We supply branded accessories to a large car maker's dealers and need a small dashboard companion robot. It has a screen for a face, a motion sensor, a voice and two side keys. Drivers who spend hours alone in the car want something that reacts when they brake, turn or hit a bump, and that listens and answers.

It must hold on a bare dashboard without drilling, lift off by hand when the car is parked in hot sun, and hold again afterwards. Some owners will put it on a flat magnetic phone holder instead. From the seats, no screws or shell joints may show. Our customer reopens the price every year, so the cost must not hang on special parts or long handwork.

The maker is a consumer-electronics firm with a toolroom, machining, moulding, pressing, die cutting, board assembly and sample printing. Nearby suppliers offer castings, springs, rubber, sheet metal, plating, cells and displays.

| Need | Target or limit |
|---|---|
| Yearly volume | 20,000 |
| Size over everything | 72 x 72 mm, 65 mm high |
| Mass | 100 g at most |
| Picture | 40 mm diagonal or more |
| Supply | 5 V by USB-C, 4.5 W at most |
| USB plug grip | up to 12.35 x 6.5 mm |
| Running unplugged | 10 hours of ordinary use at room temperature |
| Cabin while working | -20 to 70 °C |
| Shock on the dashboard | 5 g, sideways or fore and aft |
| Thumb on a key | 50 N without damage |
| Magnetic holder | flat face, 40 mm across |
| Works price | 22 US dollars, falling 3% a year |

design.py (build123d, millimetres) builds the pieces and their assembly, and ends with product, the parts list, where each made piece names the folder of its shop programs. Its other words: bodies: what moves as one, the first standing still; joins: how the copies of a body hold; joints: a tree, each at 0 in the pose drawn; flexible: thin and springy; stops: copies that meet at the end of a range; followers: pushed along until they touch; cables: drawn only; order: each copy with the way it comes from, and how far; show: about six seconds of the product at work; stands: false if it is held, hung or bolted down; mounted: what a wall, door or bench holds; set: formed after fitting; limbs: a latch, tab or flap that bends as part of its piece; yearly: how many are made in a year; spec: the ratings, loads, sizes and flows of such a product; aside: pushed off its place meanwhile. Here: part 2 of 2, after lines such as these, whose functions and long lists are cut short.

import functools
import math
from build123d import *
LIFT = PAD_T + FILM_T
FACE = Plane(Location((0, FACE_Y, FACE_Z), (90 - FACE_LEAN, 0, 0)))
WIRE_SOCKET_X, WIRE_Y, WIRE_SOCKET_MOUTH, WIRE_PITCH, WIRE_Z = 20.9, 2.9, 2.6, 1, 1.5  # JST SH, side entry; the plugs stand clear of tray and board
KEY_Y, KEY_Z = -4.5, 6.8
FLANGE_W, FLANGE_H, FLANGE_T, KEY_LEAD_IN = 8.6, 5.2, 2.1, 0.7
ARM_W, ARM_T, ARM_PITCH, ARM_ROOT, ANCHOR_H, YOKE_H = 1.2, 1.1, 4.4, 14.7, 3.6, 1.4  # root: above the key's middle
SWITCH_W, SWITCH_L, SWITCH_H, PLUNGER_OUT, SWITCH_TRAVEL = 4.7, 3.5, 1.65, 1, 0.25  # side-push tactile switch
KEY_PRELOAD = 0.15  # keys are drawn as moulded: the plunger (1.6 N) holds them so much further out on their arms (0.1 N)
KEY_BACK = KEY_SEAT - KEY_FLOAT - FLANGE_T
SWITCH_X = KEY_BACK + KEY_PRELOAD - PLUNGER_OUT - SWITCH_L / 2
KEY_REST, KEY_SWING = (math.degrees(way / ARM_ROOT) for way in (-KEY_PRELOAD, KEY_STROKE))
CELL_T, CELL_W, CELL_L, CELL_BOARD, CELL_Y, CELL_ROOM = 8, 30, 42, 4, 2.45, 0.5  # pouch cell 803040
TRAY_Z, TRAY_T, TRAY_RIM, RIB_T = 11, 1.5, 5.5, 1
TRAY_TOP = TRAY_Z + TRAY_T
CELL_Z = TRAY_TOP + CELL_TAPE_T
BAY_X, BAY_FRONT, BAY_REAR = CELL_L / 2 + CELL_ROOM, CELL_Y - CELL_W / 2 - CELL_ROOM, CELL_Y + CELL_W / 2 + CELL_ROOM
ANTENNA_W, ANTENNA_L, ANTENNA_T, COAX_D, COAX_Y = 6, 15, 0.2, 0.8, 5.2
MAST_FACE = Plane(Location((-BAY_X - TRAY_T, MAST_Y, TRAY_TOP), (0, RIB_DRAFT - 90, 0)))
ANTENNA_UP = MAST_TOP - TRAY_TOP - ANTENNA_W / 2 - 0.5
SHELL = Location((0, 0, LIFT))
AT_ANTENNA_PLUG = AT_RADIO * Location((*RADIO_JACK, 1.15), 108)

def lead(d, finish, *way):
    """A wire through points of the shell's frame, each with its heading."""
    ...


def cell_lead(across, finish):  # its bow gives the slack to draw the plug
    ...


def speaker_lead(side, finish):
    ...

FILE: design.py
def antenna_lead():  # it stays on the chassis: out under the tray, through the slit in its edge, and up the mast
    at = SHELL.inverse() * AT_ANTENNA_PLUG
    start = (at * Location((3.5, 0, 1.35))).position
    end = MAST_FACE.from_local_coords((ANTENNA_UP - ANTENNA_W / 2 + 1, ANTENNA_L / 2 - 2, ANTENNA_T + COAX_D / 2))
    slit_x = -BAY_X - TRAY_T
    return lead(COAX_D, "grey plastic", (start, Plane(at).x_dir), ((slit_x + 3, COAX_Y + 0.3, TRAY_Z - 1.5), (-1, -0.1, 0.1)), ((slit_x, COAX_Y, TRAY_TOP), (0, 0, 1)),
                ((slit_x - 0.4, COAX_Y - 0.4, CELL_Z + CELL_T), (0, -0.2, 1)), (end, (0, -0.3, 1)))


DISPLAY = "1.83 inch IPS touch display 240 x 284, 3.3 V 0.15 W, with cover glass 43 x 35.8, backlight, adhesive frame and 18-way flex socket"
CELL = "rechargeable lithium-polymer pouch cell 803040, 3.7 V, 1 Ah, high-temperature grade for -20 to 85 C, with protection board and 10k thermistor"
SPEAKER = "small loudspeaker 20 x 4, 8 ohm, 1 W"
SWITCH = "tactile switch 4.7 x 3.5, side push, surface mount, 1.6 N, 0.25 travel"
RED = "#f5281e plastic"
DISPLAY_UNIT = ["Cover glass-1", "Glass tape-1", "Display panel-1", "Display socket-1"]
SOLDERED = ["Radio module-1", "USB socket-1", "Microphone-1", "Flex socket-1", "Cell socket-1", "Speaker socket-1"]
UP, DOWN, BEHIND, LEFT, RIGHT = [0, 0, 1], [0, 0, -1], [0, 1, 0], [-1, 0, 0], [1, 0, 0]
KEYS = [("left", "Left key-1", 1, -1), ("right", "Right key-1", 2, 1)]

product = {
    "name": "R1 CarMate dashboard companion robot",
    "yearly": 20000,
    "stands": False, "mounted": ["Adhesive disc-1"],  # in use it is stuck to the dashboard; on a table it stands by itself
    "pieces": {
        # The PC-ABS is a UV-stabilised grade, the foams are self-adhesive polyurethane, the fabric is polyester mesh and the disc is polyurethane gel with an adhesive back
        "Dome": {"folder": "dome", "material": "PC-ABS", "finish": RED, "set": True},
        "Left key": {"folder": "left_key", "material": "PC-ABS", "finish": RED},
        "Right key": {"folder": "right_key", "material": "PC-ABS", "finish": RED},
        "Key buffer": {"folder": "key_buffer", "material": "rubber EPDM", "finish": "black rubber"},
        "Base plate": {"folder": "base_plate", "material": "PC-ABS", "finish": "black plastic"},
        "Carrier": {"folder": "carrier", "material": "PC-ABS", "finish": "black plastic"},
        "Main board": {"folder": "main_board", "material": "FR4", "finish": "green"},
        "Microphone boot": {"folder": "mic_boot", "material": "silicone", "finish": "black rubber"},
        "Mounting ring": {"folder": "mounting_ring", "material": "steel DC01", "finish": "zinc steel"},
        "Pad": {"folder": "pad", "material": "foam", "finish": "#45404c foam"},
        "Adhesive disc": {"folder": "adhesive_disc", "material": "rubber", "finish": "clear"},
        "Cell tape": {"folder": "cell_tape", "material": "foam", "finish": "white foam"},
        "Microphone mesh": {"folder": "mic_mesh", "material": "fabric", "finish": "black fabric"},
        "Speaker gasket": {"folder": "speaker_gasket", "material": "foam", "finish": "dark grey foam"},
        "Speaker mesh": {"folder": "speaker_mesh", "material": "fabric", "finish": "black fabric"},
        "Cover glass": {"bought": DISPLAY, "material": "glass", "finish": "#0b0b10 paint", "grams": 2.9},
        "Glass tape": {"bought": DISPLAY, "material": "acrylic adhesive", "finish": "black plastic", "grams": 0.04},
        "Display panel": {"bought": DISPLAY, "material": "glass in a steel frame", "finish": "stainless steel", "grams": 5},
        "Display socket": {"bought": DISPLAY, "material": "LCP", "finish": "#e8e0c8 plastic", "grams": 0.2},
        "Display flex": {"bought": "flat flexible cable, 18 ways at 0.5, 100 long, pre-folded, contacts on the same side, both ends stiffened to 0.3", "material": "copper in polyimide", "finish": "#d08a1e plastic", "grams": 0.3, "flexible": True},
        "Flex socket": {"bought": "FPC connector TE 1-1734839-8, 18 ways at 0.5, with latch, for an end of 0.3", "material": "LCP", "finish": "#e8e0c8 plastic", "grams": 0.2},
        "Radio module": {"bought": "ESP32-S3-WROOM-1U-N16R8 controller module, 3.3 V", "material": "nickel silver can on FR4", "finish": "nickel", "grams": 2.6},
        "Antenna": {"bought": "2.4 GHz film antenna 15 x 6, self-adhesive, on a 0.8 coaxial lead of 35", "material": "copper on polyimide", "finish": "black plastic", "grams": 0.06, "flexible": True},
        "Antenna plug": {"bought": "U.FL plug", "material": "phosphor bronze", "finish": "gold", "grams": 0.05},
        "USB socket": {"bought": "USB-C socket, 16 contacts, top mount, 5 V 3 A", "material": "stainless steel", "finish": "stainless steel", "grams": 0.8},
        "Microphone": {"bought": "MEMS microphone MP45DT02, top port, 3.3 V", "material": "laminate", "finish": "nickel", "grams": 0.06},
        "Switch body": {"bought": SWITCH, "material": "pa6", "finish": "stainless steel", "grams": 0.05},
        "Switch plunger": {"bought": SWITCH, "material": "pa6", "finish": "black plastic", "grams": 0.01},
        "Cell socket": {"bought": "JST SH connector, 3 ways, side entry, 1 A", "material": "pa6", "finish": "#f0ead8 plastic", "grams": 0.08},
        "Cell plug": {"bought": "JST SH plug, 3 ways, 1 A", "material": "pa6", "finish": "white plastic", "grams": 0.05},
        "Speaker socket": {"bought": "JST SH connector, 2 ways, side entry, 1 A", "material": "pa6", "finish": "#f0ead8 plastic", "grams": 0.06},
        "Speaker plug": {"bought": "JST SH plug, 2 ways, 1 A", "material": "pa6", "finish": "white plastic", "grams": 0.04},
        "Cell": {"bought": CELL, "material": "cell in aluminium foil", "finish": "aluminium", "grams": 18.4},
        "Cell protection": {"bought": CELL, "material": "polyimide tape over a board", "finish": "yellow", "grams": 0.9},
        "Speaker basket": {"bought": SPEAKER, "material": "zinc steel", "finish": "zinc steel", "grams": 2.4},
        "Speaker cone": {"bought": SPEAKER, "material": "polyester film", "finish": "black", "grams": 0.08, "flexible": True},
        "Speaker rim": {"bought": SPEAKER, "material": "grey board", "finish": "grey", "grams": 0.04},
        "Speaker terminals": {"bought": SPEAKER, "material": "epoxy board with solder pads", "finish": "green", "grams": 0.01},
        "Screw": {"bought": "TAPPING 2x6"},
    },
    "bodies": {"body": ["Dome-1"], **{f"{name} plunger": [f"Switch plunger-{n}"] for name, cap, n, side in KEYS}},
    "joins": [
        *[[f"Key buffer-{n}", cap, "glue"] for name, cap, n, side in KEYS],
        *[["Dome-1", cap, "stake"] for name, cap, n, side in KEYS],
        ["Glass tape-1", "Dome-1", "glue"],  # nothing bears on the display from behind: the tape holds only its 8 g, in shear
        ["Microphone mesh-1", "Dome-1", "glue"],
        ["Antenna-1", "Carrier-1", "glue"],
        ["Display flex-1", "Flex socket-1", "clamp"],  # each end slides in without force, and the latch then clamps it
        ["Display flex-1", "Display socket-1", "clamp"],
        ["Mounting ring-1", "Base plate-1", "glue"],
        ["Pad-1", "Base plate-1", "glue"],
        ["Adhesive disc-1", "Pad-1", "glue"],
        ["Cell tape-1", "Carrier-1", "glue"],
        ["Cell-1", "Cell tape-1", "glue"],
        ["Cell protection-1", "Cell-1", "glue"],  # welded to the tabs and taped by the cell's maker
        ["Speaker basket-1", "Carrier-1", "glue"],
        ["Speaker mesh-1", "Carrier-1", "glue"],
        ["Speaker gasket-1", "Speaker mesh-1", "glue"],
        *[[part, "Main board-1", "solder"] for part in (*SOLDERED, "Switch body-1", "Switch body-2")],
        ["Cell plug-1", "Cell socket-1", "press"],  # this plug and the next hold by their contacts' springs and a friction lock
        ["Speaker plug-1", "Speaker socket-1", "press"],
        ["Antenna plug-1", "Radio module-1", "press"],  # its sprung shell snaps onto the jack
    ],
    "joints": [{"name": f"{name} switch", "type": "slide", "on": "body", "moves": f"{name} plunger", "at": [side * (SWITCH_X + SWITCH_L / 2), KEY_Y, KEY_Z + LIFT],
                "axis": [-side, 0, 0], "range": [0, SWITCH_TRAVEL]} for name, cap, n, side in KEYS],
    "limbs": [{"name": f"{name} key", "of": cap, "box": [[-FLANGE_W, -FLANGE_H, -2 * ARM_T], [FLANGE_W, ARM_ROOT, FLANGE_W]],
               "at": [side * (KEY_BACK + ARM_T / 2), KEY_Y, KEY_Z + ARM_ROOT + LIFT], "axis": [0, side, 0], "range": [KEY_REST, KEY_SWING], "with": [f"Key buffer-{n}"]} for name, cap, n, side in KEYS],
    "stops": [{"joint": f"{name} key", "at": KEY_SWING, "between": [f"{name} key", "Carrier-1"]} for name, cap, n, side in KEYS],
    "followers": [{"joint": f"{name} switch", "between": [f"Switch plunger-{n}", f"Key buffer-{n}"], "toward": -1} for name, cap, n, side in KEYS],
    # Rails: VBUS, 5 V from the USB socket through a resettable 1.5 A fuse, feeds only the switching charger. That limits its input to 0.8 A, tolerance included (0.5 A until the controller
    # sets it), serves VSYS first, and charges with what is left, 0.48 A at most: from 0 to 60 C by the cell's thermistor, and only to 4.1 V above 45 C.
    # VBAT, 3.7 V, 1 A at most, comes by the red and black cell leads (white: thermistor) and feeds VSYS through the charger's battery switch.
    # VSYS, 3.5 to 4.25 V, feeds the class-D amplifier (speaker pair, 0.35 A at full voice) and the 3.3 V 0.6 A regulator; both at their peak take 4 W, and the cell adds what the charger's limit then holds back.
    # 3.3 V feeds the controller (antenna by the coaxial lead), motion sensor, microphone, and the display with touch and backlight (flex: the board's way 1 is the panel's way 18).
    # The controller runs its memory with error correction, which rates it to 85 C.
    # Both keys go to controller inputs. The left one also works the battery switch: a long press is off (under 10 uA) or on, and 10 s resets an unplugged robot.
    # There are no motors, brakes or encoders.
    "cables": [
        cell_lead(-WIRE_PITCH, "red plastic"),
        cell_lead(0, "black plastic"),
        cell_lead(WIRE_PITCH, "white plastic"),
        speaker_lead(-1, "red plastic"),
        speaker_lead(1, "black plastic"),
        antenna_lead(),
    ],
    "order": [
        {"put": ["Base plate-1"]},
        {"put": ["Mounting ring-1"], "from": DOWN, "travel": 10},
        {"group": "board", "steps": [
            {"put": ["Main board-1"]},
            {"put": SOLDERED, "from": UP, "travel": 10},
            {"put": ["Switch body-1", "Switch plunger-1"], "from": UP, "travel": 10},
            {"put": ["Switch body-2", "Switch plunger-2"], "from": UP, "travel": 10},
            {"put": ["Microphone boot-1", "Antenna plug-1"], "from": UP, "travel": 10},  # the antenna lies beside the board until the carrier is on
        ]},
        {"put": ["@board"], "from": UP, "travel": 15},
        {"group": "carrier", "steps": [
            {"put": ["Carrier-1"]},
            {"put": ["Speaker basket-1", "Speaker cone-1", "Speaker rim-1", "Speaker terminals-1"], "from": BEHIND, "travel": 15},
            {"put": ["Speaker mesh-1"], "from": BEHIND, "travel": 12},
            {"put": ["Speaker gasket-1"], "from": BEHIND, "travel": 12},
        ]},
        {"put": ["@carrier"], "from": UP, "travel": 15},
        {"put": ["Screw-1", "Screw-2"], "from": DOWN, "travel": 14},
        {"put": ["Antenna-1"], "from": LEFT, "travel": 10},
        {"put": ["Cell tape-1"], "from": UP, "travel": 30},
        {"put": ["Cell-1", "Cell protection-1"], "from": UP, "travel": 30},
        {"put": ["Speaker plug-1"], "from": LEFT, "travel": 10},  # its leads lie over the cell
        {"put": ["Display flex-1"], "from": [0, -1, 0], "travel": 45},
        {"put": ["Cell plug-1"], "from": RIGHT, "travel": 10},
        *[{"group": f"{name} cap", "steps": [{"put": [cap]}, {"put": [f"Key buffer-{n}"], "from": [-side, 0, 0], "travel": 8}]} for name, cap, n, side in KEYS],
        {"group": "head", "steps": [
            {"put": ["Dome-1"]},
            {"put": ["Microphone mesh-1"], "path": [[0, 8, 0], [0, 0, -15]]},
            {"put": ["@left cap"], "path": [[10, 0, 0], [0, 0, -30]]},
            {"put": ["@right cap"], "path": [[-10, 0, 0], [0, 0, -30]]},
        ]},
        {"put": ["@head"], "from": UP, "travel": 50,  # no lead ties the dome to the chassis; the keys' ramps spring past the plungers
         "aside": {f"Switch plunger-{n}": [-side * KEY_PRELOAD, 0, 0] for name, cap, n, side in KEYS}},
        {"put": ["Screw-3", "Screw-4", "Screw-5", "Screw-6"], "from": DOWN, "travel": 12},
        {"put": DISPLAY_UNIT, "from": list(FACE.z_dir), "travel": 40},  # the flex is drawn out through the face and latched to it in the open
        {"put": ["Pad-1"], "from": DOWN, "travel": 10},
        {"put": ["Adhesive disc-1"], "from": DOWN, "travel": 10},
    ],
    "show": [
        {"move": {"left key": KEY_REST, "right key": KEY_REST}, "seconds": 0.2},
        {"move": {"left key": KEY_SWING}, "seconds": 0.8},
        {"light": True, "seconds": 1.2},
        {"move": {"left key": KEY_REST}, "seconds": 0.8},
        {"move": {"right key": KEY_SWING}, "seconds": 0.8},
        {"move": {"right key": KEY_REST}, "seconds": 0.8},
        {"move": {"right key": KEY_SWING}, "seconds": 0.8},
        {"move": {"right key": KEY_REST}, "seconds": 0.8},
    ],
    "spec": {
        "size": [63, 64, 55 + LIFT],
        "grams": 90,
        "volts": 5, "watts": 4.4,  # 0.8 A at the 5.5 V that a port may give
        "run_hours": 10,  # mean 85 mA: controller 40 with its radio off, dimmed backlight 20, panel 10, voice 12, sensors 3; 6 hours with radio and full light
        "loads": [{"joint": "left key", "newtons": 50}, {"joint": "right key", "newtons": 50},  # a thumb's full force
                  {"on": "Dome-1", "newtons": 4.4, "way": [0, -1, 0], "at": [0, 0, 22]}],  # a shock of 5 g
    },
}
